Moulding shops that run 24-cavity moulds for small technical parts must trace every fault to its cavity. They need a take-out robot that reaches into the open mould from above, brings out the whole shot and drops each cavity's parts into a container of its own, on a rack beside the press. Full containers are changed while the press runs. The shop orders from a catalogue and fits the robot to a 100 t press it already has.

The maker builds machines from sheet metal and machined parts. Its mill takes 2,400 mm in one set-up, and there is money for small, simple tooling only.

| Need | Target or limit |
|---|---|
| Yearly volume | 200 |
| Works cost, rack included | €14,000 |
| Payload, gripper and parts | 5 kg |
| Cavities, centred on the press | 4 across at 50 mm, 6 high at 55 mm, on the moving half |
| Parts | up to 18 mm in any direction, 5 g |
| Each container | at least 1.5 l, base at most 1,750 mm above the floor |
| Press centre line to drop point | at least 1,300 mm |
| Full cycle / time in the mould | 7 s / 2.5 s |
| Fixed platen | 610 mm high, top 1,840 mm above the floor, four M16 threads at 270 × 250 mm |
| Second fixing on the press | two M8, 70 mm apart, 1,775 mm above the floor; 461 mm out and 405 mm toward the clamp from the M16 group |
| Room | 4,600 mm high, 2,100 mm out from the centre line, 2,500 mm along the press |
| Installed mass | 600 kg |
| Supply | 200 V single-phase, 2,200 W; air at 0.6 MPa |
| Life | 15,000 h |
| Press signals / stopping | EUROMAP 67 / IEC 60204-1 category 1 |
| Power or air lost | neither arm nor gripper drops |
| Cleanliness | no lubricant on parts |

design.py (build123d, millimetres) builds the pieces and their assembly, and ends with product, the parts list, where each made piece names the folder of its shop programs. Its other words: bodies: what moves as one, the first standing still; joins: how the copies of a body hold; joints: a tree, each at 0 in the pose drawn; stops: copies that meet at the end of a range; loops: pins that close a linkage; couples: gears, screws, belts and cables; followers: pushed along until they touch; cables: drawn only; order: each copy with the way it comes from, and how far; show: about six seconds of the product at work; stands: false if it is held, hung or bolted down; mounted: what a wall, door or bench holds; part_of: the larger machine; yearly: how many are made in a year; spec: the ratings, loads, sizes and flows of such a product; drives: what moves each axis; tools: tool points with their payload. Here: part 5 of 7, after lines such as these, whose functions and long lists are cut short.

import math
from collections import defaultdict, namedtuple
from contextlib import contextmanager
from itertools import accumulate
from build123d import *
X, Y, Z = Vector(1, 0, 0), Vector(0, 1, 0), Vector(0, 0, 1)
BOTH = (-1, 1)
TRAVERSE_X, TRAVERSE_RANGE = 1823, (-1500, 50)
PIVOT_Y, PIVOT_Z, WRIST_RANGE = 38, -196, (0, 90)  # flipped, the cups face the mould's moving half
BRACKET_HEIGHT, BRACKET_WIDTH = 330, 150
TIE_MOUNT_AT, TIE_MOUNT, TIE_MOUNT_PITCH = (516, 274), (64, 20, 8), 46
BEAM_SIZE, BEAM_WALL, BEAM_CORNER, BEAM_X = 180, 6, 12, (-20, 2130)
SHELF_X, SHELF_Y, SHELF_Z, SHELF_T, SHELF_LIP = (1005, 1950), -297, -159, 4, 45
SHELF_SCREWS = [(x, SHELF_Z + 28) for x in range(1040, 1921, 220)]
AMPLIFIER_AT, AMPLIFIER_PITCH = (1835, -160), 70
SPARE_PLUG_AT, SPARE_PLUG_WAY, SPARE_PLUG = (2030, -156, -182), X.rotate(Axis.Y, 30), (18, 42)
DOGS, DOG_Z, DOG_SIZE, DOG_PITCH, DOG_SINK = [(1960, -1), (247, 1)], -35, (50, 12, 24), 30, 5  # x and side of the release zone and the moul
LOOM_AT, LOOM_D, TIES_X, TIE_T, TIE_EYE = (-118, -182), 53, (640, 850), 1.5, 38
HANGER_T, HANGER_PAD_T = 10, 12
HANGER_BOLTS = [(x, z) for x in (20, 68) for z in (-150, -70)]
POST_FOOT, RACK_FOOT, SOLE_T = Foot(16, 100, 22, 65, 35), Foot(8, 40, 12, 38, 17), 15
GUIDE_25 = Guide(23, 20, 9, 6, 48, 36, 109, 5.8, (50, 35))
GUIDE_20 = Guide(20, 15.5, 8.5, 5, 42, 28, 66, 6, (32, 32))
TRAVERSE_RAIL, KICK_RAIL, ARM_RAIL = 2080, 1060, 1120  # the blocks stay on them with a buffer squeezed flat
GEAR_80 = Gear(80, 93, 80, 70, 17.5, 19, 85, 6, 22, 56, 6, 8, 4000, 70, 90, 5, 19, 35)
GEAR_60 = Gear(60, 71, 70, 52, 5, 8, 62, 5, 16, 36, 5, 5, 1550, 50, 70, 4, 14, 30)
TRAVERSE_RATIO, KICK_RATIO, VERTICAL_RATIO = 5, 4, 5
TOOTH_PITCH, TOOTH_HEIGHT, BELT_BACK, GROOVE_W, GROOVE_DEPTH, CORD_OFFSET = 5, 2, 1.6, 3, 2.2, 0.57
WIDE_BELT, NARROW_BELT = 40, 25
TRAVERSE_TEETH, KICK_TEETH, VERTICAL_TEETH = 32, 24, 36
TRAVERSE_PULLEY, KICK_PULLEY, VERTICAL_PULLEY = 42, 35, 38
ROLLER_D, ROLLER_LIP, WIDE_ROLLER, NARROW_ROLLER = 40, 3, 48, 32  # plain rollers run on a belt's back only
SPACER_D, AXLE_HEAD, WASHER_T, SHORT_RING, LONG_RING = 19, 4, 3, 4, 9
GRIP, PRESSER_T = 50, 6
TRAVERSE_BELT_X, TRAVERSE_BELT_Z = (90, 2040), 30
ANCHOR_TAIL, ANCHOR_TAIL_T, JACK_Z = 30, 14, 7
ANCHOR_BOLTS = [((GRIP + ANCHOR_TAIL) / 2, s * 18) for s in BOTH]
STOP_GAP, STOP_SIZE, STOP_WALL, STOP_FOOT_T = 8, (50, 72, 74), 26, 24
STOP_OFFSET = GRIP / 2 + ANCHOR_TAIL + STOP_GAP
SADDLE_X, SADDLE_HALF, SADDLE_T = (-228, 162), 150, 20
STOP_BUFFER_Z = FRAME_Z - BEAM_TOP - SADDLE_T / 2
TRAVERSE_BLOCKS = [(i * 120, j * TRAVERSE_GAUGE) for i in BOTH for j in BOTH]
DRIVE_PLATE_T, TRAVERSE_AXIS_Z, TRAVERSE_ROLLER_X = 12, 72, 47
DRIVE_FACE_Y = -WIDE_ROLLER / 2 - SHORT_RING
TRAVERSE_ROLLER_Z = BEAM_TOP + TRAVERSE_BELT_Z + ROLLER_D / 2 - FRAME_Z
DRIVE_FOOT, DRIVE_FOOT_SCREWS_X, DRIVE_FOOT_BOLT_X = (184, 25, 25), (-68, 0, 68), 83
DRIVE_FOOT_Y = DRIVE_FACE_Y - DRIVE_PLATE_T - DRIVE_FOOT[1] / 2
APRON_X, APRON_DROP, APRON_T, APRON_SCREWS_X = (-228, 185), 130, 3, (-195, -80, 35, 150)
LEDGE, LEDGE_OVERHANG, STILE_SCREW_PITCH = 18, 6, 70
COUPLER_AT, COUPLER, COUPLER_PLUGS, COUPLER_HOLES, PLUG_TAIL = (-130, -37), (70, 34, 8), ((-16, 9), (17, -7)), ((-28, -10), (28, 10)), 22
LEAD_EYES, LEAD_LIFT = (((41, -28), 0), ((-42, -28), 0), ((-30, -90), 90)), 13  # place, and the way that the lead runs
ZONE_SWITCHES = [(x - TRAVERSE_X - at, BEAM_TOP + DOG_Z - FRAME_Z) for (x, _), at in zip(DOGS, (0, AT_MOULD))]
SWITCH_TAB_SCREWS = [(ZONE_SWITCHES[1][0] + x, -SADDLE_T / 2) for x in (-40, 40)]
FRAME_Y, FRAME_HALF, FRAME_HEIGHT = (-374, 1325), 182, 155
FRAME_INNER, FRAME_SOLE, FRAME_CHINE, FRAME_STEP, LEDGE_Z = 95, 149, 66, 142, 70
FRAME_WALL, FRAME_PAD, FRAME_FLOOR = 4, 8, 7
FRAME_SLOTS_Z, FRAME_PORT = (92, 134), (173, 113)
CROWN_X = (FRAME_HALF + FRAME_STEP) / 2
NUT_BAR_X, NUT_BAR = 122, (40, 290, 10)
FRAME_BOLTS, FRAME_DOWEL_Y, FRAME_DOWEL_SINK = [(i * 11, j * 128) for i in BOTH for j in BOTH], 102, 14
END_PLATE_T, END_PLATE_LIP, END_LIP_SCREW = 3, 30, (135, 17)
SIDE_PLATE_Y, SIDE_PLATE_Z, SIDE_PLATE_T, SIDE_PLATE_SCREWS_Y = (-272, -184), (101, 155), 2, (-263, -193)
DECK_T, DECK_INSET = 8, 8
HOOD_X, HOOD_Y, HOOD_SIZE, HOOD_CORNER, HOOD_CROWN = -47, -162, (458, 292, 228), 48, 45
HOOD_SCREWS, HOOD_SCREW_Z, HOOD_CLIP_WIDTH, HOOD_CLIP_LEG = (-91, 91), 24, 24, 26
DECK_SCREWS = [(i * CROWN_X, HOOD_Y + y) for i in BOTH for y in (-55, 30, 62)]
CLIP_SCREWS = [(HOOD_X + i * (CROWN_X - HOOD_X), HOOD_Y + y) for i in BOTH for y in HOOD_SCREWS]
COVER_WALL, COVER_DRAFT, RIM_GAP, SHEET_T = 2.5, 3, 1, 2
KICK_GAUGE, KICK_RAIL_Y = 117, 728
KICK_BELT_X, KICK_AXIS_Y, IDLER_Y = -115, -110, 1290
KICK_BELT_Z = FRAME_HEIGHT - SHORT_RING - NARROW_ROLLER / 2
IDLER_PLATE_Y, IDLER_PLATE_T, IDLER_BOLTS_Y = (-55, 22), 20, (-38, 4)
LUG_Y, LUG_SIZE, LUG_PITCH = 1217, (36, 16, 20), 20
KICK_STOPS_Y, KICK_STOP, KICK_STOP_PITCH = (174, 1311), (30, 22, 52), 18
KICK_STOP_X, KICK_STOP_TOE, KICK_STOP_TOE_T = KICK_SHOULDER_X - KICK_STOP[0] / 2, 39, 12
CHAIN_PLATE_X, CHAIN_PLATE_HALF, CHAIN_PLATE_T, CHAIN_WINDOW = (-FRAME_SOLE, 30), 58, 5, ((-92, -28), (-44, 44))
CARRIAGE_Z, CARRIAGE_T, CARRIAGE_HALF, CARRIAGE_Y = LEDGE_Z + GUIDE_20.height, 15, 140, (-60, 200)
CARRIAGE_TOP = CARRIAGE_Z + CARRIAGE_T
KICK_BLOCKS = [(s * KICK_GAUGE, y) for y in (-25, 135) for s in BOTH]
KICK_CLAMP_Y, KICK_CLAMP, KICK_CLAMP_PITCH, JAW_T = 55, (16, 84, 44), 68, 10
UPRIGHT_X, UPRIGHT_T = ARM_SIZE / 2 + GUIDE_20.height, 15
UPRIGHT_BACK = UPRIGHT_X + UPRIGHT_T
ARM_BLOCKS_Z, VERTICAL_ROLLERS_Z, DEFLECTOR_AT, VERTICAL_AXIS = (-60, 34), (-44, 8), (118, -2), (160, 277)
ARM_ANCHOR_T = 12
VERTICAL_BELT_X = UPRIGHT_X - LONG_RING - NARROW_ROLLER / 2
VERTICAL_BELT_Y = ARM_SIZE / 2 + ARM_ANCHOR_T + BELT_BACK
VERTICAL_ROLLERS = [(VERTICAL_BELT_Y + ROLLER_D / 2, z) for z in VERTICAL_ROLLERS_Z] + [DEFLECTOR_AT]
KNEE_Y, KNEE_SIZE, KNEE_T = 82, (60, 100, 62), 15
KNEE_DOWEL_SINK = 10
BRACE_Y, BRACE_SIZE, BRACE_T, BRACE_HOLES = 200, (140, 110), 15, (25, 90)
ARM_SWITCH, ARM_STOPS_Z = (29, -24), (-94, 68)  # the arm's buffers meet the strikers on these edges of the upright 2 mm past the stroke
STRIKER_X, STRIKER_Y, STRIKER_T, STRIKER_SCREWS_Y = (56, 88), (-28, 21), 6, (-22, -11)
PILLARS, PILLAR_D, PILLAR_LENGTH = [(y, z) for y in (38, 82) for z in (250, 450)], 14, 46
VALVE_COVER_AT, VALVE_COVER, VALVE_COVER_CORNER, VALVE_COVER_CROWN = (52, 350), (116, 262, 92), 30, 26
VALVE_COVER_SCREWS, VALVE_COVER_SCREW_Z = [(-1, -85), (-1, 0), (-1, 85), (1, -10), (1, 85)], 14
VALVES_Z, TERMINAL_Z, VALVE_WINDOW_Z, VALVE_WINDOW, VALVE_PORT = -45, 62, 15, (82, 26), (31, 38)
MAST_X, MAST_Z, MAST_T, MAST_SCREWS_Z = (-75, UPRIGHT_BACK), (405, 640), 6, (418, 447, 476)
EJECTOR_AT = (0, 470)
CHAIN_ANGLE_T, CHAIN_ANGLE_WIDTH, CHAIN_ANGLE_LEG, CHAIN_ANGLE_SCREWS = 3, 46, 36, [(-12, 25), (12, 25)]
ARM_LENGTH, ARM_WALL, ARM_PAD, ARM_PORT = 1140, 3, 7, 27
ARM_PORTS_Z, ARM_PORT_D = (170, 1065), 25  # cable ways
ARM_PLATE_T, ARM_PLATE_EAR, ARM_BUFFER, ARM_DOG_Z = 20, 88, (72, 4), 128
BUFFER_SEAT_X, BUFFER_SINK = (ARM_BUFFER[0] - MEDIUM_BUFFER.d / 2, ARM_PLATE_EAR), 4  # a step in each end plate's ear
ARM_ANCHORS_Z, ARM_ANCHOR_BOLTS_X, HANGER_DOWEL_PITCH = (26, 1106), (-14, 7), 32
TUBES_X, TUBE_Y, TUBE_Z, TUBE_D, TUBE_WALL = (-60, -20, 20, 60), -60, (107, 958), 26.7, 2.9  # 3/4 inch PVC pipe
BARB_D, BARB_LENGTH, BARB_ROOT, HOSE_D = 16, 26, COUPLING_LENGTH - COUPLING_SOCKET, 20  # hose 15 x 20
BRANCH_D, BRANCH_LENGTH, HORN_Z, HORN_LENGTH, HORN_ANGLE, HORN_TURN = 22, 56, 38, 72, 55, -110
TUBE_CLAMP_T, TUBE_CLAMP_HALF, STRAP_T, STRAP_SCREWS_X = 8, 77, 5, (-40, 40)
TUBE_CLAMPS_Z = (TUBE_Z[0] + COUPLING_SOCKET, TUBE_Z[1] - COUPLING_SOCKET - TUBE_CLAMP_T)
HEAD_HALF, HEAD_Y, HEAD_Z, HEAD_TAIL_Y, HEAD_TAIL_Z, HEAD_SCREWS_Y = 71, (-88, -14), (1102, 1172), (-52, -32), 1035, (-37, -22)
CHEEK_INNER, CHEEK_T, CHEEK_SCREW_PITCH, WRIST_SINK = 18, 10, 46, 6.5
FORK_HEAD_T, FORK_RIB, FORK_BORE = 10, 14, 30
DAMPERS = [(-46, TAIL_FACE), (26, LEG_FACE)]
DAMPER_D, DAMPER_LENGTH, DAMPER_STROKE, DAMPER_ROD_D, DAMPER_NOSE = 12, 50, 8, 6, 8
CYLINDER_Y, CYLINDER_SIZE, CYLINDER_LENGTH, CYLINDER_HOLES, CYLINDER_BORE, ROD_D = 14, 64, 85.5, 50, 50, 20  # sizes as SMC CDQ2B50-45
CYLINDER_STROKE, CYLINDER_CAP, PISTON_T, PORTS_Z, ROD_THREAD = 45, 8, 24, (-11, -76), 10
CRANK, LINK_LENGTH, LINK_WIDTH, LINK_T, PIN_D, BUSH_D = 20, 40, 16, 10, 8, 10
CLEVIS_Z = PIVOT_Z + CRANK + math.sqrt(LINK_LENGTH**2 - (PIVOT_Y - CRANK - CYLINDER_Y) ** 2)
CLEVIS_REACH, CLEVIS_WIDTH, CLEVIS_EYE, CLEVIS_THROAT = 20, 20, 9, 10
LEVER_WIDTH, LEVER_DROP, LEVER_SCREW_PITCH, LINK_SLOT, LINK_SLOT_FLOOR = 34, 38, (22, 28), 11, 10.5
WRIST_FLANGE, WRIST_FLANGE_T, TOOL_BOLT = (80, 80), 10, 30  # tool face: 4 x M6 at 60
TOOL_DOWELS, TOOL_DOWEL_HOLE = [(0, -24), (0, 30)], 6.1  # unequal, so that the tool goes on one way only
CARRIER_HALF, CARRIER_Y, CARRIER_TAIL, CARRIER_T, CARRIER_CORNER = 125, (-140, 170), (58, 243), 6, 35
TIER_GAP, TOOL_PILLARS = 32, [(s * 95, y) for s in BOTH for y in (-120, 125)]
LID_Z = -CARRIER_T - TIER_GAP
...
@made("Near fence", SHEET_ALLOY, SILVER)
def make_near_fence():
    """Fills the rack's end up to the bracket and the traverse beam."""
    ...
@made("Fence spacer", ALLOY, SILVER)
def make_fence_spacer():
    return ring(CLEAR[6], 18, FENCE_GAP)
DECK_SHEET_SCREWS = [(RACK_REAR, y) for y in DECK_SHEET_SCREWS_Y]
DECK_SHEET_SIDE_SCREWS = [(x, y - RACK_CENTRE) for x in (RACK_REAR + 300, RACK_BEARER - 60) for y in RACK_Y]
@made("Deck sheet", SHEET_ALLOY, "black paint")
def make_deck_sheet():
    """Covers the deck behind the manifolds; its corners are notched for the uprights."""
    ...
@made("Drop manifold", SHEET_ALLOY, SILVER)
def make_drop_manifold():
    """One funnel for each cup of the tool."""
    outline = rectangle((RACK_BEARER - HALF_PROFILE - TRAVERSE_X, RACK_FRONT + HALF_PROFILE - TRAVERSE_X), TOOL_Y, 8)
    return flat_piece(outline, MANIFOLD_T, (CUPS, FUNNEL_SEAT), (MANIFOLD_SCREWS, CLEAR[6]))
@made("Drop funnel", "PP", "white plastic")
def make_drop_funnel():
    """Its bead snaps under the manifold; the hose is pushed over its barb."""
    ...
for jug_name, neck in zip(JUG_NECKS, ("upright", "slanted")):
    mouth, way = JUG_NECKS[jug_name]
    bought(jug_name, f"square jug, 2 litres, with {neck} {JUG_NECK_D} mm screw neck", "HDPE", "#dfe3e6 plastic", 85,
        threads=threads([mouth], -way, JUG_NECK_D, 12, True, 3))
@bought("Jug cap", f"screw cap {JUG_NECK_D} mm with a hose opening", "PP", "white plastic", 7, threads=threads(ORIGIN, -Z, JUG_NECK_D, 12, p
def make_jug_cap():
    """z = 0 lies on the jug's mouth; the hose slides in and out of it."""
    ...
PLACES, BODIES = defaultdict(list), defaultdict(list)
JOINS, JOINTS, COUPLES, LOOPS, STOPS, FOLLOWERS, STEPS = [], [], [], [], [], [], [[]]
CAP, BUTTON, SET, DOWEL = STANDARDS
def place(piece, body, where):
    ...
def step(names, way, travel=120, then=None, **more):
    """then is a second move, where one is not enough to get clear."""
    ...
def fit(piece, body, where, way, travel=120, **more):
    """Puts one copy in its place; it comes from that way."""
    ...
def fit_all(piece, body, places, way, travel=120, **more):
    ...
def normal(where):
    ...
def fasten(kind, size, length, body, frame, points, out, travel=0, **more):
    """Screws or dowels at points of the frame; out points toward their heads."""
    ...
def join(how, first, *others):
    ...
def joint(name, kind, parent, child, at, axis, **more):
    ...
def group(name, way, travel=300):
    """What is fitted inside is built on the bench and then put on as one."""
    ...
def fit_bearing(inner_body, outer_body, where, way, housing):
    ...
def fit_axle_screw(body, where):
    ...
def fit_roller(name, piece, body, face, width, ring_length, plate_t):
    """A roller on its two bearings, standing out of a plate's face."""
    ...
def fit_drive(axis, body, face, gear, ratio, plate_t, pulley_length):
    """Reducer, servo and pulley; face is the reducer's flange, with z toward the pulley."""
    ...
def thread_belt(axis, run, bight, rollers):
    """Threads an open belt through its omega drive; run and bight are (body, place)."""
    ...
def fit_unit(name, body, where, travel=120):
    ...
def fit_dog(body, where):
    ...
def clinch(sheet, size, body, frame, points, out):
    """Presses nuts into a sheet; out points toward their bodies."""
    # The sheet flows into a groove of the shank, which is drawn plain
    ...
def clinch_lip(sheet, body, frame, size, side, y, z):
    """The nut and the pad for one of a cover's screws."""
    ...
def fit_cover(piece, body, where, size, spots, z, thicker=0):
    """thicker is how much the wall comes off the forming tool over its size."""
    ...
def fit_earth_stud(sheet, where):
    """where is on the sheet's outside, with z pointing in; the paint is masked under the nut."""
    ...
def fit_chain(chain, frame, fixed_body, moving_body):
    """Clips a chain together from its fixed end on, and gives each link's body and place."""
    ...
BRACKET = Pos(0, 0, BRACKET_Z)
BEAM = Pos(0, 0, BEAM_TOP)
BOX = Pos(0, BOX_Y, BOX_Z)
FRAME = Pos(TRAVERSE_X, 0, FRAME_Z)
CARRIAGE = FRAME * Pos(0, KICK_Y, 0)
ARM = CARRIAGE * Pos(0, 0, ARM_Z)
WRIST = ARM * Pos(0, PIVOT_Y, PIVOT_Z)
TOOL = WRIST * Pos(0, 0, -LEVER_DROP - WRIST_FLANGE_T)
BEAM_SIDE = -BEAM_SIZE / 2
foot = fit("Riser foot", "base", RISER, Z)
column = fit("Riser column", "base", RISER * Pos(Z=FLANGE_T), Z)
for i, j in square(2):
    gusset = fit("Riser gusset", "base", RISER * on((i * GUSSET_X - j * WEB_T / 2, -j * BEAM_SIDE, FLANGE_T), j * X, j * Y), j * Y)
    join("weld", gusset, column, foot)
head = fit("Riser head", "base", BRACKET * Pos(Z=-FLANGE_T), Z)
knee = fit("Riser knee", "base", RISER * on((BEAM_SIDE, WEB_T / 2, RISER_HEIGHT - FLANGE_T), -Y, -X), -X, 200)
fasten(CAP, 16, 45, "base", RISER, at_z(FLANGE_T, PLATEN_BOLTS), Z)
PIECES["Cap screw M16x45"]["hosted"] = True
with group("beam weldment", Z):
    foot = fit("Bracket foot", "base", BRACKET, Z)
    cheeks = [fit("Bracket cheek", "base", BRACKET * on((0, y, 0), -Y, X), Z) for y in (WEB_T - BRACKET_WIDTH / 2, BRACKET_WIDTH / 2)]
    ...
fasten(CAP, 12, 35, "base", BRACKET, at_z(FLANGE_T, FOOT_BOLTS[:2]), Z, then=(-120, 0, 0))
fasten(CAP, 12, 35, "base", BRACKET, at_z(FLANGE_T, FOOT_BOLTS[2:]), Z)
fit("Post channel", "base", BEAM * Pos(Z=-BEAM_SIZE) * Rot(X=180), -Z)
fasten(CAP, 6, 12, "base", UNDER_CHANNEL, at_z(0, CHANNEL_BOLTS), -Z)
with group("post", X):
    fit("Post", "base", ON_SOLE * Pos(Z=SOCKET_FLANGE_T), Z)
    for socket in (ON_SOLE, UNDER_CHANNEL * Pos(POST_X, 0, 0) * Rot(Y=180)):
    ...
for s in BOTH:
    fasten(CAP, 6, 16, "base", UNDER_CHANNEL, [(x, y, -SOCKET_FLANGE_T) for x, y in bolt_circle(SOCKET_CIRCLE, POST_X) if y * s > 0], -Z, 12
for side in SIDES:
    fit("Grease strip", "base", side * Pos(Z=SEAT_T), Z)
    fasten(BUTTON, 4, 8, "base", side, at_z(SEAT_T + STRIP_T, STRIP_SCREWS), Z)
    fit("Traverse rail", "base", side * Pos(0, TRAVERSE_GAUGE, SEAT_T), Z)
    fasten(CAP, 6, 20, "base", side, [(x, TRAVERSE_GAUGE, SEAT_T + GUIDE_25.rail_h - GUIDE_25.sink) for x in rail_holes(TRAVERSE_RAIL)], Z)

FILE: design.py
fit_all("Traverse block", "frame", [FRAME * Pos(x, y, -SADDLE_T - GUIDE_25.height) * Rot(Z=180 * (x < 0)) for x, y in TRAVERSE_BLOCKS], X, 500)
CAP_AT = BEAM * on((BEAM_X[1], 0, BEAM_SIDE), X, Y)
with group("beam cap", X):
    cap = fit("Beam cap", "base", CAP_AT, X)
    for s in BOTH:  # the inserts are melted in, not pressed cold
        join("press", cap, *fit_all("Insert", "base", [BEAM * on(p, s * Y) for p in at_y(s * PLUG_HALF, CAP_SCREWS)], s * Y))
for s in BOTH:
    fasten(BUTTON, 4, 12, "base", BEAM, at_y(-s * BEAM_SIDE, CAP_SCREWS), s * Y)
fit("Chain shelf", "base", BEAM, -Y)
fasten(BUTTON, 6, 12, "base", BEAM, at_y(BEAM_SIDE - SHELF_T, SHELF_SCREWS), -Y)
SENSOR_AMPLIFIER = BEAM * on((*AMPLIFIER_AT, SHELF_Z - SHELF_T), -Z, Y)
fit_unit("Sensor amplifier", "base", SENSOR_AMPLIFIER)
for x, s in DOGS:
    fit_dog("base", BEAM * on((x, -s * BEAM_SIDE, DOG_Z), s * Y, X))
fit_all("Loom tie", "base", [BEAM * Pos(x, *LOOM_AT) for x in TIES_X], -Y)
fasten(BUTTON, 4, 8, "base", BEAM, at_y(BEAM_SIDE - TIE_T, TIE_SCREWS), -Y)
REGULATOR = BRACKET * on((REGULATOR_AT[0], -BRACKET_WIDTH / 2, REGULATOR_AT[1]), -Y, X)
fit("Filter regulator", "base", REGULATOR, -Y)
DUMP = REGULATOR * Pos(DUMP_VALVE_X, AIR_PORT[1])
fit("Dump valve", "base", DUMP, -Y)
fasten(CAP, 5, 12, "base", BRACKET, at_y(-BRACKET_WIDTH / 2 - 3, REGULATOR_SCREWS + DUMP_VALVE_SCREWS), -Y)
fit("Tie mount", "base", BRACKET * on(*at_y(-BRACKET_WIDTH / 2, [TIE_MOUNT_AT]), -Y, X), -Y)
fasten(BUTTON, 5, 16, "base", BRACKET, at_y(-BRACKET_WIDTH / 2 - TIE_MOUNT[2], TIE_MOUNT_SCREWS), -Y)
PLUG = BEAM * on(SPARE_PLUG_AT, SPARE_PLUG_WAY)
fit("Spare plug", "base", PLUG, -Y)


# Control box
def on_panel(y, z):
    return BOX * on((PANEL_X - PANEL_T, y, z), -X, -Y)


def fit_tray(name, where, z, way):
    lip = 2 * SHEET_T
    with group(name, way, 120):
        tray = fit("Box tray", "base", where, way)
        for s, x in zip(BOTH, (SHEET_T - BOX_DEPTH, -lip)):
            clinch(tray, 4, "base", where, [(x, y, BOX_SCREW_Z) for y in BOX_SCREWS_Y], -s * X)
            clinch(tray, 5, "base", where, [(u, s * (BOX_HALF - lip), BOX_SCREW_Z) for u in BOX_SCREWS_X], -s * Y)
    fasten(BUTTON, 4, 8, "base", BOX, [(0, y, z) for y in BOX_SCREWS_Y], X)
    fasten(BUTTON, 5, 8, "base", BOX, [(x, -BOX_HALF, z) for x in BOX_SCREWS_X], -Y)


ROOF = BOX * Pos(Z=BOX_HEIGHT) * Rot(X=180)
DOOR = BOX * on((-BOX_DEPTH - SHEET_T, 0, 0), X, Y)
CONNECTORS = BOX * on((0, *CONNECTOR_PLATE_AT), X, Y)
FAN = BOX * on((FAN_AT[0], -BOX_HALF, FAN_AT[1]), -Y, X)
HANDLE = BOX * on(*at_y(BOX_HALF, [MAIN_SWITCH_AT]), Y, X)
with group("control box", -Y):
    shell = fit("Box shell", "base", BOX, -Y)
    clinch(shell, 3, "base", CONNECTORS, at_z(-SHEET_T, CONNECTOR_SCREWS), -Z)
    fit_earth_stud(shell, BOX * on(*at_y(BOX_HALF, [SHELL_STUD]), -Y))
    for piece, at in (("Cable entry", ENTRY_AT), ("Pendant socket", PENDANT_AT), ("Grommet", GROMMET_AT)):
        join("snap", fit(piece, "base", BOX * on((0, *at), X, Y), X), shell)
    connector_plate = fit("Connector plate", "base", CONNECTORS, X)
    fasten(BUTTON, 3, 6, "base", CONNECTORS, at_z(SHEET_T, CONNECTOR_SCREWS), Z)
    for piece, v in (("Round socket", ROUND_SOCKETS[0]), ("Round socket", ROUND_SOCKETS[1]), ("Press socket", PRESS_SOCKET_AT)):
        join("snap", fit(piece, "base", CONNECTORS * Pos(0, v, SHEET_T), X), connector_plate)
    fit_tray("box floor", BOX, BOX_ROWS[0], -Z)
    with group("control panel", Z, 400):
        fit("Box panel", "base", BOX, Z)
        for name, y, z in PANEL_UNITS:
            fit_unit(name, "base", on_panel(y, z), 200)
        fasten(CAP, 4, 6, "base", BOX, at_x(PANEL_X - PANEL_T, EARTH_SCREWS), -X, 200)
        fit_all("Board pillar", "base", [on_panel(*BOARD_AT) * Pos(*hole) for hole in BOARD_HOLES], -X)
        fit("Interlock board", "base", on_panel(*BOARD_AT) * Pos(Z=BOARD_LIFT), -X)
        fasten(BUTTON, 3, 6, "base", on_panel(*BOARD_AT), at_z(BOARD_LIFT + BOARD_T, BOARD_HOLES), Z)
    fit("Fan", "base", FAN * Pos(Z=-SHEET_T) * Rot(X=180), -X, 150)
    fit("Fan filter", "base", FAN, -Y)
    fasten(CAP, 4, 16, "base", FAN, at_z(5, square(FAN_PITCH)), Z)
    fit("Main switch", "base", HANDLE * Pos(Z=-SHEET_T) * Rot(X=180), -X, 180)
    fit("Main switch handle", "base", HANDLE, Y)
    fasten(BUTTON, 4, 16, "base", HANDLE, at_z(HANDLE_T, square(MAIN_SWITCH_PITCH)), Z)
    fit_tray("box roof", ROOF, BOX_ROWS[1], Z)
    for tray in (BOX, ROOF):
        fasten(BUTTON, 4, 8, "base", tray, at_z(0, PANEL_SCREWS), -Z)
    with group("box door", -X, 120):
        fit_earth_stud(fit("Box door", "base", DOOR, -X), DOOR * Pos(*DOOR_STUD))
    fasten(BUTTON, 4, 8, "base", DOOR, at_z(0, BOX_FACE_SCREWS), -Z)
    fit("Box hanger", "base", BEAM * on((0, BEAM_SIDE, 0), -Y, X), Y)
    fasten(CAP, 5, 16, "base", BOX, at_y(BOX_HALF + HANGER_T, BOX_SIDE_SCREWS), Y)
fasten(CAP, 10, 30, "base", BEAM, at_y(BEAM_SIDE - HANGER_T, HANGER_BOLTS), -Y)

# Traverse carriage
saddle = fit("Traverse carriage", "frame", FRAME, Z)
fasten(CAP, 6, 20, "frame", FRAME, at_z(-7, TRAVERSE_BLOCK_SCREWS), Z)
round_pins, diamond_pins = (at_z(-FRAME_DOWEL_SINK, pair) for pair in zip(frame_dowels(-1), frame_dowels(1)))
join("press", saddle, *fasten(DOWEL, PIN_D, 20, "frame", FRAME, round_pins, Z))
join("press", saddle, *fit_all("Diamond pin 8x20", "frame", [FRAME * on(at, Z, Y) for at in diamond_pins], Z, 60))
APRON = FRAME * on((0, -SADDLE_HALF - APRON_T, 0), -Y, X)
with group("apron", -Y, 120):
    fit("Apron", "frame", APRON * Pos(Z=-APRON_T), -Y)
    fit("Apron stile", "frame", APRON * Pos(*STILE_AT) * Rot(Z=90), -Y)
    fasten(BUTTON, 5, 12, "frame", APRON, at_z(-APRON_T, STILE_SCREWS), -Z)
    fit("Sensor coupler", "frame", APRON * Pos(*COUPLER_AT), -Y)
    fasten(BUTTON, 4, 12, "frame", APRON, at_z(COUPLER[2], COUPLER_SCREWS), Z)
    fit_all("Lead eye", "frame", [APRON * Pos(*at) * Rot(Z=angle) for at, angle in LEAD_EYES], -Y)
fit("Apron ledge", "frame", APRON * Pos(Y=-SADDLE_T / 2), -Y)
fasten(CAP, 5, 30, "frame", APRON, at_z(LEDGE, APRON_SCREWS), Z)
fit("Switch tab", "frame", FRAME * on((0, SADDLE_HALF + APRON_T, 0), -Y, X), Y)
fasten(BUTTON, 5, 12, "frame", FRAME, at_y(SADDLE_HALF + APRON_T, SWITCH_TAB_SCREWS), Y)

# Kick frame
for s, piece in zip(BOTH, ("Inner kick beam", "Outer kick beam")):
    fit(piece, "frame", FRAME, Z, 200)
    fit("Nut bar", "frame", FRAME * Pos(s * NUT_BAR_X, 0, FRAME_FLOOR), -Y, 550)
    fasten(CAP, 8, 40, "frame", FRAME, at_z(-SADDLE_T, frame_bolts(s)), -Z)
    rail = FRAME * on((s * KICK_GAUGE, KICK_RAIL_Y, LEDGE_Z), Z, Y)
    fit("Kick rail", "frame", rail, Z)
    fasten(CAP, 5, 16, "frame", rail, [(u, 0, GUIDE_20.rail_h - GUIDE_20.sink) for u in rail_holes(KICK_RAIL)], Z)
fit_all("Kick block", "carriage", [CARRIAGE * on((x, y, LEDGE_Z), Z, Y * math.copysign(1, y)) for x, y in KICK_BLOCKS], Y, 400)
for s, y in zip((1, -1), KICK_STOPS_Y):
    stop = FRAME * Pos(KICK_STOP_X, y, LEDGE_Z)
    fit("Kick stop", "frame", stop, Z)
    fasten(CAP, 6, 60, "frame", stop, at_z(KICK_STOP[2], KICK_STOP_SCREWS[:2]), Z)
    fasten(CAP, 6, 20, "frame", stop, at_z(KICK_STOP_TOE_T, KICK_STOP_SCREWS[2:]), Z)
    fit("Buffer", "frame", stop * on((0, s * KICK_STOP[1] / 2, KICK_BUFFER_Z), s * Y), s * Y, 20)
carriage = fit("Kick carriage", "carriage", CARRIAGE * Pos(Z=CARRIAGE_Z), Z)


def knee_pins(plate, points, out):
    """A dowel and a diamond pin locate each leg of the upright's knee."""
    join("press", plate, *fasten(DOWEL, PIN_D, 20, "carriage", CARRIAGE, points[:1], out),
        fit("Diamond pin 8x18", "carriage", CARRIAGE * on(points[1], out, Y), out, 60))


knee_pins(carriage, at_z(CARRIAGE_TOP - KNEE_DOWEL_SINK, CARRIAGE_DOWELS), Z)
fasten(CAP, 5, 16, "carriage", CARRIAGE, at_z(CARRIAGE_TOP - 6, KICK_BLOCK_SCREWS), Z)

# Traverse chain
fit("Chain plate", "frame", FRAME * Pos(Z=-CHAIN_PLATE_T), -Z)
fasten(CAP, 5, 12, "frame", FRAME, at_z(-CHAIN_PLATE_T, CHAIN_PLATE_BOLTS), -Z)
TRAVERSE_LINKS = fit_chain(TRAVERSE_CHAIN, BEAM * Pos(*TRAVERSE_CHAIN_AT, SHELF_Z + TRAVERSE_CHAIN.height / 2), "base", "frame")
fasten(BUTTON, 5, 10, "base", BEAM, at_z(SHELF_Z - SHELF_T, TRAVERSE_CHAIN_SCREWS), -Z)
fasten(BUTTON, 5, 10, "frame", FRAME, at_z(0, CHAIN_PLATE_SCREWS), Z)

# Traverse drive
TRAVERSE_DRIVE = FRAME * on((0, DRIVE_FACE_Y - DRIVE_PLATE_T, TRAVERSE_AXIS_Z), Y, -X)
with group("traverse drive", Z):
    fit("Traverse drive plate", "frame", FRAME * on((0, DRIVE_FACE_Y, 0), -Y, X), Z)
    fit("Traverse drive foot", "frame", FRAME * Pos(0, DRIVE_FOOT_Y, 0), -Y)
    fasten(BUTTON, 6, 25, "frame", FRAME, at_y(DRIVE_FACE_Y, DRIVE_FOOT_SCREWS), Y)
    rollers = [fit_roller(f"traverse roller {k}", "Traverse roller", "frame", FRAME * on((s * TRAVERSE_ROLLER_X, DRIVE_FACE_Y, TRAVERSE_ROLLER_Z), Y),
        WIDE_ROLLER, SHORT_RING, DRIVE_PLATE_T) for k, s in enumerate(BOTH, 1)]
    fit_drive("Traverse", "frame", TRAVERSE_DRIVE, GEAR_80, TRAVERSE_RATIO, DRIVE_PLATE_T, TRAVERSE_PULLEY)
fasten(CAP, 8, 40, "frame", FRAME, at_z(DRIVE_FOOT[2], DRIVE_FOOT_BOLTS), Z)
for end in BEAM_ENDS:
    anchor = BEAM * end
    fit("Traverse belt anchor", "base", anchor, anchor.x_axis.direction, 200)
    fasten(CAP, 6, 20, "base", anchor, at_z(ANCHOR_TAIL_T, ANCHOR_BOLTS), Z)
thread_belt("Traverse", ("base", BEAM * Pos(sum(TRAVERSE_BELT_X) / 2, 0, TRAVERSE_BELT_Z)), ("frame", BEAM * Pos(TRAVERSE_X, 0, TRAVERSE_BELT_Z)), rollers)
for end in BEAM_ENDS:
    join("clamp", fit("Wide clamp plate", "base", BEAM * end * Pos(Z=TRAVERSE_BELT_Z), Z, 50, then=end.x_axis.direction * 200), "Traverse belt-1")
    fasten(CAP, 5, 20, "base", BEAM * end, at_z(TRAVERSE_BELT_Z + PRESSER_T, clamp_screws(WIDE_BELT)), Z)
    stop = BEAM * end * Pos(X=STOP_OFFSET)
    fit("Traverse stop", "base", stop, Z)
    fasten(CAP, 10, 80, "base", stop, at_z(STOP_SIZE[2], STOP_BOLTS[:2]), Z)
    fasten(CAP, 10, 30, "base", stop, at_z(STOP_FOOT_T, STOP_BOLTS[2:]), Z)
    fasten(CAP, 6, 70, "base", stop, [(STOP_SIZE[0], 0, JACK_Z)], X)
    buffer = stop * on((0, 0, STOP_BUFFER_Z), -X)
    fit("Traverse buffer", "base", buffer, normal(buffer), 15)
ZONE_PLACES = [FRAME * on((x, s * (SADDLE_HALF + APRON_T), z), s * Y) for s, (x, z) in zip(BOTH, ZONE_SWITCHES)]
for switch in ZONE_PLACES:
    fit("Zone switch", "frame", switch, normal(switch))

# Kick drive
DECK = FRAME * Pos(Z=FRAME_HEIGHT)
HOOD = DECK * Pos(HOOD_X, HOOD_Y, 0)
KICK_DRIVE = DECK * on((KICK_BELT_X, KICK_AXIS_Y, DECK_T), -Z, X)
with group("kick drive", Z):
    fit("Motor deck", "frame", DECK, Z)
    fit_drive("Kick", "frame", KICK_DRIVE, GEAR_60, KICK_RATIO, DECK_T, KICK_PULLEY)
for k, clip in enumerate([HOOD * Pos(0, y, 0) * Rot(Z=angle) for angle in (0, 180) for y in HOOD_SCREWS], 1):
    with group(f"hood clip {k}", Z, 120):
        clinch_lip(fit("Hood clip", "frame", clip, Z), "frame", clip, HOOD_SIZE, 1, 0, HOOD_SCREW_Z)
fasten(BUTTON, 5, 8, "frame", DECK, at_z(DECK_T + SHEET_T, CLIP_SCREWS), Z)
fasten(CAP, 5, 16, "frame", DECK, at_z(DECK_T, DECK_SCREWS), Z)
IDLER = DECK * Pos(KICK_BELT_X, IDLER_Y, 0)
with group("kick tensioner", Z):
    fit("Idler plate", "frame", IDLER, Z)
    idler = fit_roller("kick idler", "Toothed idler", "frame", IDLER * Rot(X=180), NARROW_ROLLER, SHORT_RING, IDLER_PLATE_T)
kick_belt = place("Kick belt", "frame", FRAME * Pos(KICK_BELT_X, (KICK_AXIS_Y + IDLER_Y) / 2, KICK_BELT_Z))
STEPS[-1].append({"put": [kick_belt], "in_place": "threaded"})  # an endless belt, slipped over both wheels from below
COUPLES.append({"follows": "kick pulley", "drive": "kick", "ratio": -360 / (KICK_TEETH * TOOTH_PITCH), "between": ["Kick pulley-1", "Kick belt jaw-1"],
    "belt": kick_belt})
COUPLES.append({"follows": "kick idler", "drive": "kick pulley", "between": [idler, "Kick pulley-1"], "belt": kick_belt})
LUG = DECK * Pos(-CROWN_X, LUG_Y, 0)
fit("Jack lug", "frame", LUG, Z)
fasten(CAP, 5, 30, "frame", LUG, at_z(LUG_SIZE[2], LUG_SCREWS), Z)
fit("Lock nut", "frame", LUG * on((0, -LUG_SIZE[1] / 2, LUG_SIZE[2] / 2), -Y), -Y)
fasten(SET, 6, 40, "frame", DECK, [(-CROWN_X, IDLER_Y + IDLER_PLATE_Y[0] - 40, LUG_SIZE[2] / 2)], -Y)
fasten(CAP, 6, 30, "frame", DECK, at_z(IDLER_PLATE_T, IDLER_BOLTS), Z)
JAW = CARRIAGE * on((KICK_BELT_BACK - BELT_BACK, KICK_CLAMP_Y, KICK_BELT_Z), X, Y)
fit("Kick belt post", "carriage", CARRIAGE * Pos(KICK_BELT_BACK, KICK_CLAMP_Y, CARRIAGE_TOP), Z)
fasten(CAP, 6, 55, "carriage", CARRIAGE, at_z(CARRIAGE_TOP + KICK_CLAMP[2], KICK_CLAMP_BOLTS), Z)
fit("Kick belt jaw", "carriage", JAW, Z)
fasten(BUTTON, 5, 25, "carriage", JAW, at_z(BELT_BACK + KICK_CLAMP[0], clamp_screws(NARROW_BELT)), Z)
for y, angle in zip(FRAME_Y, (0, 180)):
    end = FRAME * Pos(0, y, 0) * Rot(Z=angle)
    fit("Frame end plate", "frame", end, -end.y_axis.direction)
    fasten(CAP, 6, 16, "frame", end, [(s * FRAME_PORT[0], -END_PLATE_T, FRAME_PORT[1]) for s in BOTH], -Y)
    fasten(CAP, 5, 12, "frame", end, [(s * END_LIP_SCREW[0], END_LIP_SCREW[1], -END_PLATE_T) for s in BOTH], -Z)
fit("Side plate", "frame", FRAME * on((FRAME_HALF, 0, 0), X, Y), X)
fasten(BUTTON, 5, 10, "frame", FRAME, [(FRAME_HALF + SIDE_PLATE_T, y, FRAME_PORT[1]) for y in SIDE_PLATE_SCREWS_Y], X)

# Vertical drive
with group("upright", Z, 400):
    upright = fit("Upright plate", "carriage", CARRIAGE * on((UPRIGHT_X, 0, 0), X, Y), X)
    knee_pins(upright, at_x(UPRIGHT_BACK - KNEE_DOWEL_SINK, UPRIGHT_DOWELS), X)
    for s, z in zip(BOTH, ARM_STOPS_Z):
        fit("Arm striker", "carriage", CARRIAGE * Pos(Z=min(z, z + s * STRIKER_T)), s * Z, 30)
        fasten(BUTTON, 4, 12, "carriage", CARRIAGE, at_z(z + s * STRIKER_T, STRIKER_SCREWS), s * Z)
    fit_all("Arm block", "carriage", [CARRIAGE * on((ARM_HALF, 0, z), X, s * Z) for z, s in zip(ARM_BLOCKS_Z, (1, -1))], -X)
    fasten(CAP, 5, 16, "carriage", CARRIAGE, at_x(UPRIGHT_BACK - 6, ARM_BLOCK_SCREWS), X)
    rollers = [fit_roller(f"vertical roller {k}", piece, "carriage", CARRIAGE * on(at, -X), NARROW_ROLLER, LONG_RING, UPRIGHT_T)
        for k, (piece, at) in enumerate(zip(("Vertical roller", "Vertical roller", "Toothed idler"), at_x(UPRIGHT_X, VERTICAL_ROLLERS)), 1)]
    fit("Upright knee", "carriage", CARRIAGE * Pos(UPRIGHT_BACK, KNEE_Y, CARRIAGE_TOP), X)
    fasten(CAP, 8, 30, "carriage", CARRIAGE, at_x(UPRIGHT_BACK + KNEE_T, KNEE_SCREWS), X)
    fit("Upright brace", "carriage", CARRIAGE * on((0, BRACE_Y + BRACE_T / 2, 0), -Y, X), -X)
    fasten(CAP, 8, 30, "carriage", CARRIAGE, at_x(UPRIGHT_BACK, BRACE_SCREWS), X)
fasten(CAP, 8, 30, "carriage", CARRIAGE, at_z(CARRIAGE_TOP + KNEE_T, KNEE_BOLTS), Z)
fasten(CAP, 8, 30, "carriage", CARRIAGE, at_z(CARRIAGE_Z, BRACE_BOLTS), -Z)
ARM_SWITCH_AT = CARRIAGE * on((UPRIGHT_BACK, *ARM_SWITCH), X)
fit("Arm switch", "carriage", ARM_SWITCH_AT, X)
VERTICAL_DRIVE = CARRIAGE * on((UPRIGHT_BACK, *VERTICAL_AXIS), -X, -Y)
fit_drive("Vertical", "carriage", VERTICAL_DRIVE, GEAR_80, VERTICAL_RATIO, UPRIGHT_T, VERTICAL_PULLEY)

# Arm
ARM_ANCHORS = [ARM * on((VERTICAL_BELT_X, ARM_HALF, z), Y, Z) for z in ARM_ANCHORS_Z]

with group("arm", Z, 400):
    arm = fit("Arm", "arm", ARM, Z)
    rail = ARM * on((ARM_HALF, 0, ARM_LENGTH / 2), X, Z)
    fit("Arm rail", "arm", rail, X)
    fasten(CAP, 5, 16, "arm", rail, [(u, 0, GUIDE_20.rail_h - GUIDE_20.sink) for u in rail_holes(ARM_RAIL)], Z)
    join("press", arm, *fasten(DOWEL, 6, 16, "arm", ARM_ANCHORS[0], at_z(-ARM_PAD, HANGER_DOWELS[:1]), Z))
    join("press", arm, fit("Diamond pin 6x16", "arm", ARM_ANCHORS[0] * Pos(*HANGER_DOWELS[1], -ARM_PAD), Y, 60))
    fit("Arm head plate", "arm", ARM * Pos(Z=ARM_LENGTH), Z)
    fasten(CAP, 6, 35, "arm", ARM, at_z(ARM_LENGTH + ARM_PLATE_T, square(2 * ARM_PORT)), Z)  # class 12.9
    fit("Arm buffer", "arm", ARM * on((*ARM_BUFFER, ARM_LENGTH + BUFFER_SINK), -Z), -Z, 20)
    fit_dog("arm", ARM * on((ARM_HALF, ARM_SWITCH[0], ARM_DOG_Z), X, Z))
    for way, z in zip((Y, -Y), ARM_PORTS_Z):
        join("snap", fit("Arm grommet", "arm", ARM * on(way * ARM_HALF + Z * z, way), way, 30), arm)
for piece, anchor in zip(("Arm belt hanger", "Arm belt anchor"), ARM_ANCHORS):
    fit(piece, "arm", anchor, Y)
    fasten(CAP, 6, 16, "arm", anchor, at_z(ARM_ANCHOR_T - 3, ARM_ANCHOR_BOLTS), Z)
thread_belt("Vertical", ("arm", ARM * on((VERTICAL_BELT_X, VERTICAL_BELT_Y, sum(ARM_ANCHORS_Z) / 2), Y, Z)),
    ("carriage", CARRIAGE * on((VERTICAL_BELT_X, VERTICAL_BELT_Y, 0), Y, Z)), rollers[:2])
for anchor in ARM_ANCHORS:
    fit("Narrow clamp plate", "arm", anchor * Pos(Z=ARM_ANCHOR_T + BELT_BACK), Y)
    fasten(CAP, 5, 16, "arm", anchor, at_z(ARM_ANCHOR_T + BELT_BACK + PRESSER_T, clamp_screws(NARROW_BELT)), Z)
fasten(CAP, 5, 40, "arm", ARM, [(*ARM_JACK, ARM_LENGTH + ARM_PLATE_T)], Z)

# Wrist
WRIST_BASE = ARM * Pos(Z=-ARM_PLATE_T)
CYLINDER_AT, CLEVIS, CRANK_PIN = WRIST_BASE * Pos(Y=CYLINDER_Y), ARM * Pos(0, CYLINDER_Y, CLEVIS_Z), WRIST * Pos(0, -CRANK, CRANK)
LINK = on(CLEVIS.position - X * LINK_T / 2, X, CRANK_PIN.position - CLEVIS.position)
FORK_HEAD = CYLINDER_AT * Pos(Z=-CYLINDER_LENGTH)
WRIST_OUTSIDE, LEVER_OUTSIDE = CHEEK_INNER + CHEEK_T, LEVER_WIDTH / 2
with group("wrist base", -Z):
    fit("Wrist base", "arm", WRIST_BASE, Z)
    fit("Arm buffer", "arm", ARM * Pos(*ARM_BUFFER, -BUFFER_SINK), Z)
fasten(CAP, 6, 25, "arm", WRIST_BASE, at_z(WRIST_SINK, square(2 * ARM_PORT)), -Z)  # class 12.9
step([place("Wrist cylinder", "arm", CYLINDER_AT), place("Wrist piston", "piston", CYLINDER_AT)], -Z, 250)
fasten(SET, ROD_THREAD, 20, "piston", CLEVIS, [(0, 0, CLEVIS_THROAT + 1)], -Z)
fit("Rod clevis", "piston", CLEVIS, -Z)
fit("Fork head", "arm", FORK_HEAD, -Z)
fasten(CAP, 6, 100, "arm", FORK_HEAD, at_z(WRIST_SINK - FORK_HEAD_T, square(CYLINDER_HOLES)), -Z)
cheeks = []
for s, piece in zip(BOTH, ("Wrist counter cheek", "Wrist cheek")):
    cheeks.append(fit(piece, "arm", WRIST * on((s * CHEEK_INNER, 0, 0), s * X, s * Y), s * X))
    fasten(BUTTON, 6, 25, "arm", WRIST, at_x(s * WRIST_OUTSIDE, CHEEK_SCREWS), s * X)
with group("wrist flap", -Z):
    link = fit("Wrist link", "link", LINK, X)
    join("press", link, *fit_all("Link bush", "link", [LINK, LINK * Pos(LINK_LENGTH, 0, 0)], X))
    lever = fit("Wrist lever", "tool", WRIST * on((-LEVER_OUTSIDE, 0, 0), X, Y), -Z)
    join("press", *fasten(DOWEL, PIN_D, 30, "tool", CRANK_PIN, [(-15, 0, 0)], X), lever)
    flange = fit("Wrist flange", "tool", TOOL, -Z)
    fasten(CAP, 5, 16, "tool", TOOL, at_z(6, LEVER_SCREWS), -Z)
    join("press", flange, *fasten(DOWEL, 6, 16, "tool", TOOL, at_z(9, TOOL_DOWELS), -Z))
CLEVIS_PIN = CLEVIS * on((-CLEVIS_WIDTH / 2, 0, 0), X, Y)
fit("Clevis pin", "piston", CLEVIS_PIN, -X, 80)
fit("Pin clip", "piston", CLEVIS_PIN * Pos(Z=CLIP_AT), -Y, 60)
for s, cheek in zip(BOTH, cheeks):
    fit("Short ring", "tool", WRIST * on((s * LEVER_OUTSIDE, 0, 0), s * X), s * X)
    fit_bearing("tool", "arm", WRIST * on((s * WRIST_OUTSIDE, 0, 0), -s * X), s * X, cheek)
fit("Narrow axle", "tool", WRIST * on((-WRIST_OUTSIDE, 0, 0), X), -X)
fit_axle_screw("tool", WRIST * on((WRIST_OUTSIDE, 0, 0), X))
joint("wrist piston", "slide", "arm", "piston", CYLINDER_AT.position, Z, range=[-2 * CRANK, 0])
joint("wrist link", "hinge", "piston", "link", CLEVIS.position, X, range=[-13, 1])
LOOPS.append({"between": ["link", "tool"], "at": list(CRANK_PIN.position), "axis": list(X)})
for k, (s, (y, face), end) in enumerate(zip(BOTH, DAMPERS, WRIST_RANGE), 1):
    name, nose, stands_out = f"wrist damper {k}", WRIST * Pos(0, y, face), DAMPER_STROKE if end else 0
    with group(name, s * Y, 80):
        fit("Damper bar", "arm", nose * Pos(Z=DAMPER_BAR_RISE), Z)
        damper, plunger = place("Shock absorber", "arm", nose), place("Shock absorber plunger", name, nose * Pos(Z=-stands_out))
        step([damper, plunger], Z, 60)
    joint(name, "slide", "arm", name, nose.position, Z, range=[stands_out - DAMPER_STROKE, stands_out])
    FOLLOWERS.append({"joint": name, "between": [plunger, lever], "toward": -1})
    STOPS.append({"joint": "wrist", "at": end, "between": [lever, damper]})
for s in BOTH:
    fasten(BUTTON, 4, 16, "arm", WRIST, at_x(s * WRIST_OUTSIDE, DAMPER_BAR_SCREWS), s * X)

# Tool
LID = TOOL * Pos(Z=LID_Z)
TOOL_FACE = LID_Z - TOOL_LID_T - TOOL_T
TOOL_VALVES = [LID * Pos(x, y) * Rot(Z=math.copysign(90, -x)) for x, y in INLETS]
HOSE_TAILS = [valve * Pos(HOSE_PORT) for valve in TOOL_VALVES]
with group("tool", -Z, 100):
    fit("Tool plate", "tool", TOOL * Pos(Z=TOOL_FACE), Z)
    fit_all("Tool gasket", "tool", [LID * Pos(Z=-TOOL_LID_T - GASKET_DEPTH) * circuit for circuit in CIRCUITS], Z)
    fit("Tool lid", "tool", LID * Pos(Z=-TOOL_LID_T), Z)
    fasten(BUTTON, 4, 12, "tool", LID, at_z(0, TOOL_SCREWS), Z)
    fit_all("Vacuum valve", "tool", TOOL_VALVES, Z)
    fit_all("Hose tail", "tool", HOSE_TAILS, Z)
    fit_all("Tool pillar", "tool", [LID * Pos(*at) for at in TOOL_PILLARS], Z)
    with group("tool carrier", Z, 100):
        fit("Tool carrier", "tool", TOOL * Pos(Z=-CARRIER_T), Z)
        for piece, (at, _, _) in TOOL_UNITS.items():
            fit(piece, "tool", TOOL * Pos(*at), Z)
        fasten(BUTTON, 4, 12, "tool", TOOL, at_z(-CARRIER_T, TOOL_UNIT_SCREWS), -Z)
    fasten(CAP, 5, 50, "tool", TOOL, at_z(0, TOOL_PILLARS), Z)
    fit_all("Vacuum switch", "tool", [LID * Pos(*at) for at in SENSE_PORTS], Z)
    fit_all("Suction cup", "tool", [TOOL * on(at, -Z) for at in at_z(TOOL_FACE, CUPS)], -Z)
fasten(CAP, 6, 16, "tool", TOOL, at_z(-CARRIER_T, square(2 * TOOL_BOLT)), -Z, 120)

# Suction tubes; the couplings are solvent-cemented
TUBE_CLAMPS = [ARM * Pos(0, TUBE_Y, z) for z in TUBE_CLAMPS_Z]
with group("tube bank", -Y, 100):
    for x in TUBES_X:
        tube = fit("Suction tube", "arm", ARM * Pos(x, TUBE_Y, TUBE_Z[0]), -Y)
        join("glue", tube, *[fit("Tube coupling", "arm", ARM * on((x, TUBE_Y, z), s * Z), s * Z) for s, z in zip(BOTH, TUBE_Z)])
    join("glue", fit("Hose branch", "arm", ARM * Pos(TUBES_X[0], TUBE_Y, TUBE_Z[1] + BARB_ROOT) * Rot(Z=HORN_TURN), Z), "Tube coupling-2")
    for clamp in TUBE_CLAMPS:
        fit("Tube saddle", "arm", clamp, Y)
        strap = fit("Tube strap", "arm", clamp, -Y)
        fasten(CAP, 4, 16, "arm", clamp, [(x, -0.5 - STRAP_T, TUBE_CLAMP_T / 2) for x in STRAP_SCREWS_X], -Y)
        join("clamp", strap, *[f"Suction tube-{k + 1}" for k in range(len(TUBES_X))])
for clamp in TUBE_CLAMPS:
    fasten(CAP, 4, 40, "arm", clamp, [(0, -0.5 - STRAP_T, TUBE_CLAMP_T / 2)], -Y)

# Vertical and kick chains
MAST = CARRIAGE * on((0, MAST_Y, 0), -Y, X)
EJECTOR = MAST * Pos(*EJECTOR_AT)
fit("Chain mast", "carriage", MAST * Pos(Z=-MAST_T), Y)
fasten(CAP, 6, 20, "carriage", MAST, at_z(-MAST_T, MAST_SCREWS), -Z)
fit_unit("Vacuum ejector", "carriage", EJECTOR)
fit("Arm chain bracket", "arm", ARM, Z, 200)
for s in BOTH:
    fasten(BUTTON, 4, 10, "arm", ARM, at_x(s * (HEAD_HALF + SHEET_T), HEAD_SCREWS), s * X)
VERTICAL_LINKS = fit_chain(VERTICAL_CHAIN, CARRIAGE * on((0, MAST_Y - VERTICAL_CHAIN.height / 2, VERTICAL_CHAIN_Z), -Y, Z), "carriage", "arm")
fasten(BUTTON, 5, 12, "carriage", MAST, at_z(-MAST_T, MAST_CHAIN_SCREWS), -Z)
fasten(BUTTON, 5, 8, "arm", ARM, at_y(HEAD_Y[0] - SHEET_T, HEAD_CHAIN_SCREWS), -Y)
ANGLE = CARRIAGE * Pos(UPRIGHT_BACK, *CHAIN_ANGLE_AT)
fit("Chain angle", "carriage", ANGLE, X)
fasten(CAP, 5, 16, "carriage", ANGLE, at_x(CHAIN_ANGLE_T, CHAIN_ANGLE_SCREWS), X)
KICK_LINKS = fit_chain(KICK_CHAIN, DECK * on((CROWN_X, KICK_CHAIN_Y, KICK_CHAIN.height / 2), Z, Y), "frame", "carriage")
fasten(BUTTON, 4, 16, "frame", DECK, at_z(6, KICK_FOOT_SCREWS), Z)
fasten(BUTTON, 5, 8, "carriage", ANGLE, at_z(CHAIN_ANGLE_T, CHAIN_ANGLE_HOLES), Z)

# Valves and covers
TRAY = CARRIAGE * on((UPRIGHT_BACK + PILLAR_LENGTH, *VALVE_COVER_AT), X, Y)
VALVES, TERMINAL = TRAY * Pos(0, VALVES_Z, SHEET_T), TRAY * Pos(0, TERMINAL_Z, SHEET_T)
fit_all("Valve pillar", "carriage", [CARRIAGE * on(p, X) for p in at_x(UPRIGHT_BACK, PILLARS)], X)
with group("valve tray", X, 120):
    tray = fit("Valve tray", "carriage", TRAY, X)
    clinch(tray, 4, "carriage", TRAY, at_z(0, VALVE_UNIT_SCREWS), -Z)
    join("snap", fit("Tray grommet", "carriage", TRAY * Pos(0, VALVE_WINDOW_Z), -X, 20), tray)
    for side, y in VALVE_COVER_SCREWS:
        clinch_lip(tray, "carriage", TRAY, VALVE_COVER, side, y, VALVE_COVER_SCREW_Z)
fasten(CAP, 5, 60, "carriage", TRAY, at_z(SHEET_T, VALVE_TRAY_BOLTS), Z)
fit_unit("Valve manifold", "carriage", VALVES)
fit_unit("Remote terminal", "carriage", TERMINAL)
fit_cover("Valve cover", "carriage", TRAY, VALVE_COVER, VALVE_COVER_SCREWS, VALVE_COVER_SCREW_Z, thicker=0.1)
fit_cover("Hood", "frame", HOOD, HOOD_SIZE, [(s, y) for s in BOTH for y in HOOD_SCREWS], HOOD_SCREW_Z)


# Rack
def slot_nut(at, out, slot):
    """A hammer nut under the point at of a profile's face; it goes in through the slot's mouth and is turned."""
    centre = Vector(at) - out * SLOT_LIP
    fit("Slot nut", "base", on(centre, out, out.cross(slot)), out, 30, turn={"at": list(centre), "axis": list(out), "angle": 90})


def screw_to_rack(piece, where, t, spots, way=None, travel=120):
    """A plate on the rack; spots are (hole, direction of the slot under it)."""
    for hole, slot in spots:
        slot_nut((where * Pos(*hole)).position, normal(where), slot)
    plate = fit(piece, "base", where, way or normal(where), travel)
    fasten(BUTTON, 6, 16 if t > 3 else 12, "base", where, [(*hole, t) for hole, _ in spots], Z)
    return plate


def fit_fence(piece, where, screws):
    """where lies on the rack's face; spacers hold the sheet clear of the joiner plates' screws."""
    for at in moved(where, screws):
        slot_nut(at, normal(where), where.x_axis.direction)
    fit_all("Fence spacer", "base", [where * Pos(*at) for at in screws], normal(where), 60)
    fit(piece, "base", where * Pos(Z=FENCE_GAP), normal(where), 200)
    fasten(BUTTON, 6, 25, "base", where, at_z(FENCE_GAP + FENCE_T, screws), Z)


ON_BENCH = []


def bench_profile(piece, where, length):
    """Starts a group with a profile that will have long nuts slid into it."""
    ON_BENCH.append((where, length, STEPS[-1]))
    return fit(piece, "base", where, Z)


def long_nut(count, at, out):
    """It slides in from its profile's far end, while that is on the bench; the deepest goes first."""
    for where, length, steps in ON_BENCH:
        x, y, z = (where.inverse() * Pos(at)).position
        if math.hypot(x, y) < HALF_PROFILE + 1 and 0 < z < length:
            nut = place(LONG_NUTS[count], "base", on(at - out * SLOT_LIP, out, out.cross(normal(where))))
            steps.append({"put": [nut], "from": list(normal(where)), "travel": round(length - z) + 2 * PROFILE})
            steps[1:] = sorted(steps[1:], key=lambda s: -s["travel"])


def fit_joiner(piece, where, screws, *nuts):
    for count, *middle in nuts:
        long_nut(count, (where * Pos(*middle)).position, normal(where))
    fit(piece, "base", where, normal(where))
    fasten(BUTTON, 6, 16, "base", where, at_z(JOINER_T, screws), Z)


def corner_plate(at, out, level, upright):
    lying = out.cross(level).dot(upright) > 0
    nuts = [(2, 1.5 * PROFILE, 0), (3, 0, PROFILE)] if lying else [(3, PROFILE, 0), (2, 0, 1.5 * PROFILE)]
    fit_joiner("Corner plate", on(Vector(at) + out * HALF_PROFILE, out, level if lying else upright), CORNER_HOLES, *nuts)


def tee_plate(at, out, stem):
    fit_joiner("Tee plate", on(Vector(at) + out * HALF_PROFILE, out, stem), TEE_HOLES, (3, 0, 0), (2, 1.5 * PROFILE, 0))


def fit_leg(piece, x, y, top, way):
    with group(f"rack leg {len(PLACES['Rack foot']) + 1}", way, 100):
        leg = bench_profile(piece, Pos(x, y, RACK_FOOT.lift), top - RACK_FOOT.lift)
        fit("Rack foot", "base", Pos(x, y), -Z, 40)
    return leg


def fit_profile(piece, where, length, way, travel=120):
    with group(f"{piece.lower()} {len(PLACES[piece]) + 1}", way, travel):
        profile = bench_profile(piece, where, length)
    return profile


front_posts = [fit_leg("Rack front post", RACK_FRONT, y, RACK_TOP + HALF_PROFILE, X) for y in RACK_Y]
for x in (RACK_MIDDLE, RACK_BACK):
    for y in RACK_Y:
        fit_leg("Rack back post", x, y, RACK_DECK - HALF_PROFILE, -X)
for y in RACK_Y:
    for z in (RACK_DECK, RACK_TOP):
        fit_profile("Rack cross rail", on((RACK_REAR + HALF_PROFILE, y, z), X, Y), CROSS_RAIL, Y)
uprights = [fit_profile("Rack upright", Pos(RACK_REAR, y, RACK_DECK - HALF_PROFILE), RACK_TOP - RACK_DECK + PROFILE, Y) for y in RACK_Y]
for x, z, way in ((RACK_FRONT, RACK_TOP, X), (RACK_FRONT, RACK_DECK, X), (RACK_REAR, RACK_DECK, Z)):
    fit_profile("Rack long rail", on((x, RACK_Y[0] + HALF_PROFILE, z), Y, X), RACK_SPAN, way, 60)
SCREWED_RAILS = [(RACK_BEARER, RACK_DECK)] + [(x, z) for x in (RACK_FRONT, RACK_BACK) for z in LEG_RAILS_Z]
fit_all("Rack long rail", "base", [on((x, RACK_Y[0] + HALF_PROFILE, z), Y, X) for x, z in SCREWED_RAILS], Z, 60)
fasten(BUTTON, 8, 60, "base", Pos(), [(RACK_MIDDLE, y, RACK_DECK + HALF_PROFILE) for y in RACK_Y], Z)
for s, y, post, upright in zip(BOTH, RACK_Y, front_posts, uprights):
    fasten(BUTTON, 8, 60, "base", Pos(), at_y(y + s * HALF_PROFILE, SCREWED_RAILS), s * Y)
    corner_plate((RACK_FRONT, y, RACK_TOP), s * Y, -X, -Z)
    corner_plate((RACK_FRONT, y, RACK_TOP), X, -s * Y, -Z)
    corner_plate((RACK_REAR, y, RACK_TOP), s * Y, X, -Z)
    corner_plate((RACK_REAR, y, RACK_DECK), s * Y, X, Z)
    corner_plate((RACK_REAR, y, RACK_DECK), -X, -s * Y, Z)
    tee_plate((RACK_FRONT, y, RACK_DECK), s * Y, -X)
    tee_plate((RACK_FRONT, y, RACK_DECK), X, -s * Y)
    tee_plate((RACK_BACK, y, RACK_DECK), s * Y, -Z)
    for x, profile in ((RACK_FRONT, post), (RACK_REAR, upright)):
        join("press", fit("Profile cap", "base", Pos(x, y, RACK_TOP + HALF_PROFILE), Z, 20), profile)
STUB = Pos(RACK_REAR, STUB_Y, STUB_Z)
with group("rack stub", X, 120):
    bench_profile("Rack stub", STUB * Pos(Z=STUB_FOOT[2]), STUB_LENGTH)
    fit("Stub foot", "base", STUB, -Z)
    fasten(BUTTON, 8, 20, "base", STUB, [(0, 0, STUB_SINK)], -Z)
fasten(CAP, 8, 25, "base", STUB, at_z(STUB_FOOT[2], STUB_BOLTS), Z)

PIECES["Cap screw M8x25"]["hosted"] = True
tee_plate((RACK_REAR, STUB_Y, RACK_DECK), -X, -Z)
MANIFOLDS = [Pos(TRAVERSE_X, y, RACK_DECK + HALF_PROFILE) for y in MANIFOLDS_Y]
for manifold in MANIFOLDS:
    plate = screw_to_rack("Drop manifold", manifold, MANIFOLD_T, [(hole, Y) for hole in MANIFOLD_SCREWS])
    for funnel in fit_all("Drop funnel", "base", [manifold * Pos(*cup, MANIFOLD_T) for cup in CUPS], Z):
        join("snap", funnel, plate)
DECK_SHEET = Pos(0, RACK_CENTRE, RACK_DECK + HALF_PROFILE)
for spots, slot in ((DECK_SHEET_SCREWS, Y), (DECK_SHEET_SIDE_SCREWS, X)):
    for at in moved(DECK_SHEET, at_z(0, spots)):
        slot_nut(at, Z, slot)
STEPS[-1].append({"put": [place("Deck sheet", "base", DECK_SHEET)], "path": [list(move) for move in (Z * 120, X * 160, Y * 1700)]})
fasten(BUTTON, 6, 12, "base", DECK_SHEET, at_z(DECK_SHEET_T, DECK_SHEET_SCREWS), Z)
for s in BOTH:
    fasten(BUTTON, 6, 12, "base", DECK_SHEET, [(x, y, DECK_SHEET_T) for x, y in DECK_SHEET_SIDE_SCREWS if y * s > 0], Z, then=s * Y * 100)
plate = screw_to_rack("Chute plate", Pos(Z=RACK_DECK + HALF_PROFILE), MANIFOLD_T, [(hole, Y) for hole in CHUTE_PLATE_SCREWS])
for x, y in CHUTES:
    chute = fit("Chute", "base", Pos(x, y, CHUTE_END_Z), -Z, 120, then=-Y * 1000)
    collar = fit("Chute collar", "base", Pos(x, y, CHUTE_SEAT_Z), Z, 60)
    join("glue", collar, chute)
    join("rests", collar, plate)
for piece, screws in zip(("Near deck end", "Far deck end"), DECK_END_SCREWS):
    screw_to_rack(piece, Pos(Z=RACK_DECK + HALF_PROFILE), MANIFOLD_T, [(hole, Y) for hole in screws])
BARS = [on((x + HALF_PROFILE, RACK_CENTRE, z), X, Y) for x, z in ((RACK_FRONT, GUARD_BAR_Z), (RACK_BACK, GUARD_BAR_Z), (RACK_MIDDLE, HOSE_BAR_Z))]
for piece, bar in zip(("Guard bar", "Guard bar", "Hose bar"), BARS):
    screw_to_rack(piece, bar, JOINER_T, [(hole, Z) for hole in BAR_SCREWS], -Y, 1700)
fit_all("Hose strap", "base", [BARS[-1] * Pos(y, 0, JOINER_T) for y in JUGS_Y], X)
fasten(BUTTON, 4, 8, "base", BARS[-1], at_z(2 * JOINER_T, HOSE_STRAP_SCREWS), Z)
for rail in [on((x, RACK_CENTRE, z - HALF_PROFILE), Z, s * X) for z in SHELF_RAILS_Z[:2] for s, x in zip(BOTH, (RACK_BACK, RACK_FRONT))]:
    for half in BOTH:
        spots = [(0, half * y, 0) for y in SHELF_BRACKETS_Y]
        for at in moved(rail, spots):
            slot_nut(at, -Z, Y)
        brackets = [rail * on(at, -Y, X) * Pos(Z=-SHELF_BRACKET_T / 2) for at in spots]
        bar = brackets[0] * BRACKET_TIP * Pos(X=-half * JUG_BAR_PITCH / 2)
        with group(f"jug bar {len(PLACES['Jug bar']) + 1}", -Z, 60):
            fit("Jug bar", "base", bar, normal(bar))
            fit_all("Shelf bracket", "base", brackets, -normal(bar))
            fasten(BUTTON, 5, 16, "base", bar, at_z(JUG_BAR[1], JUG_BAR_SCREWS), Z)
        fasten(CAP, 6, 30, "base", rail * Pos(Z=SHELF_BRACKET_Z[0]), spots, -Z)
JUG_MOUTHS = []
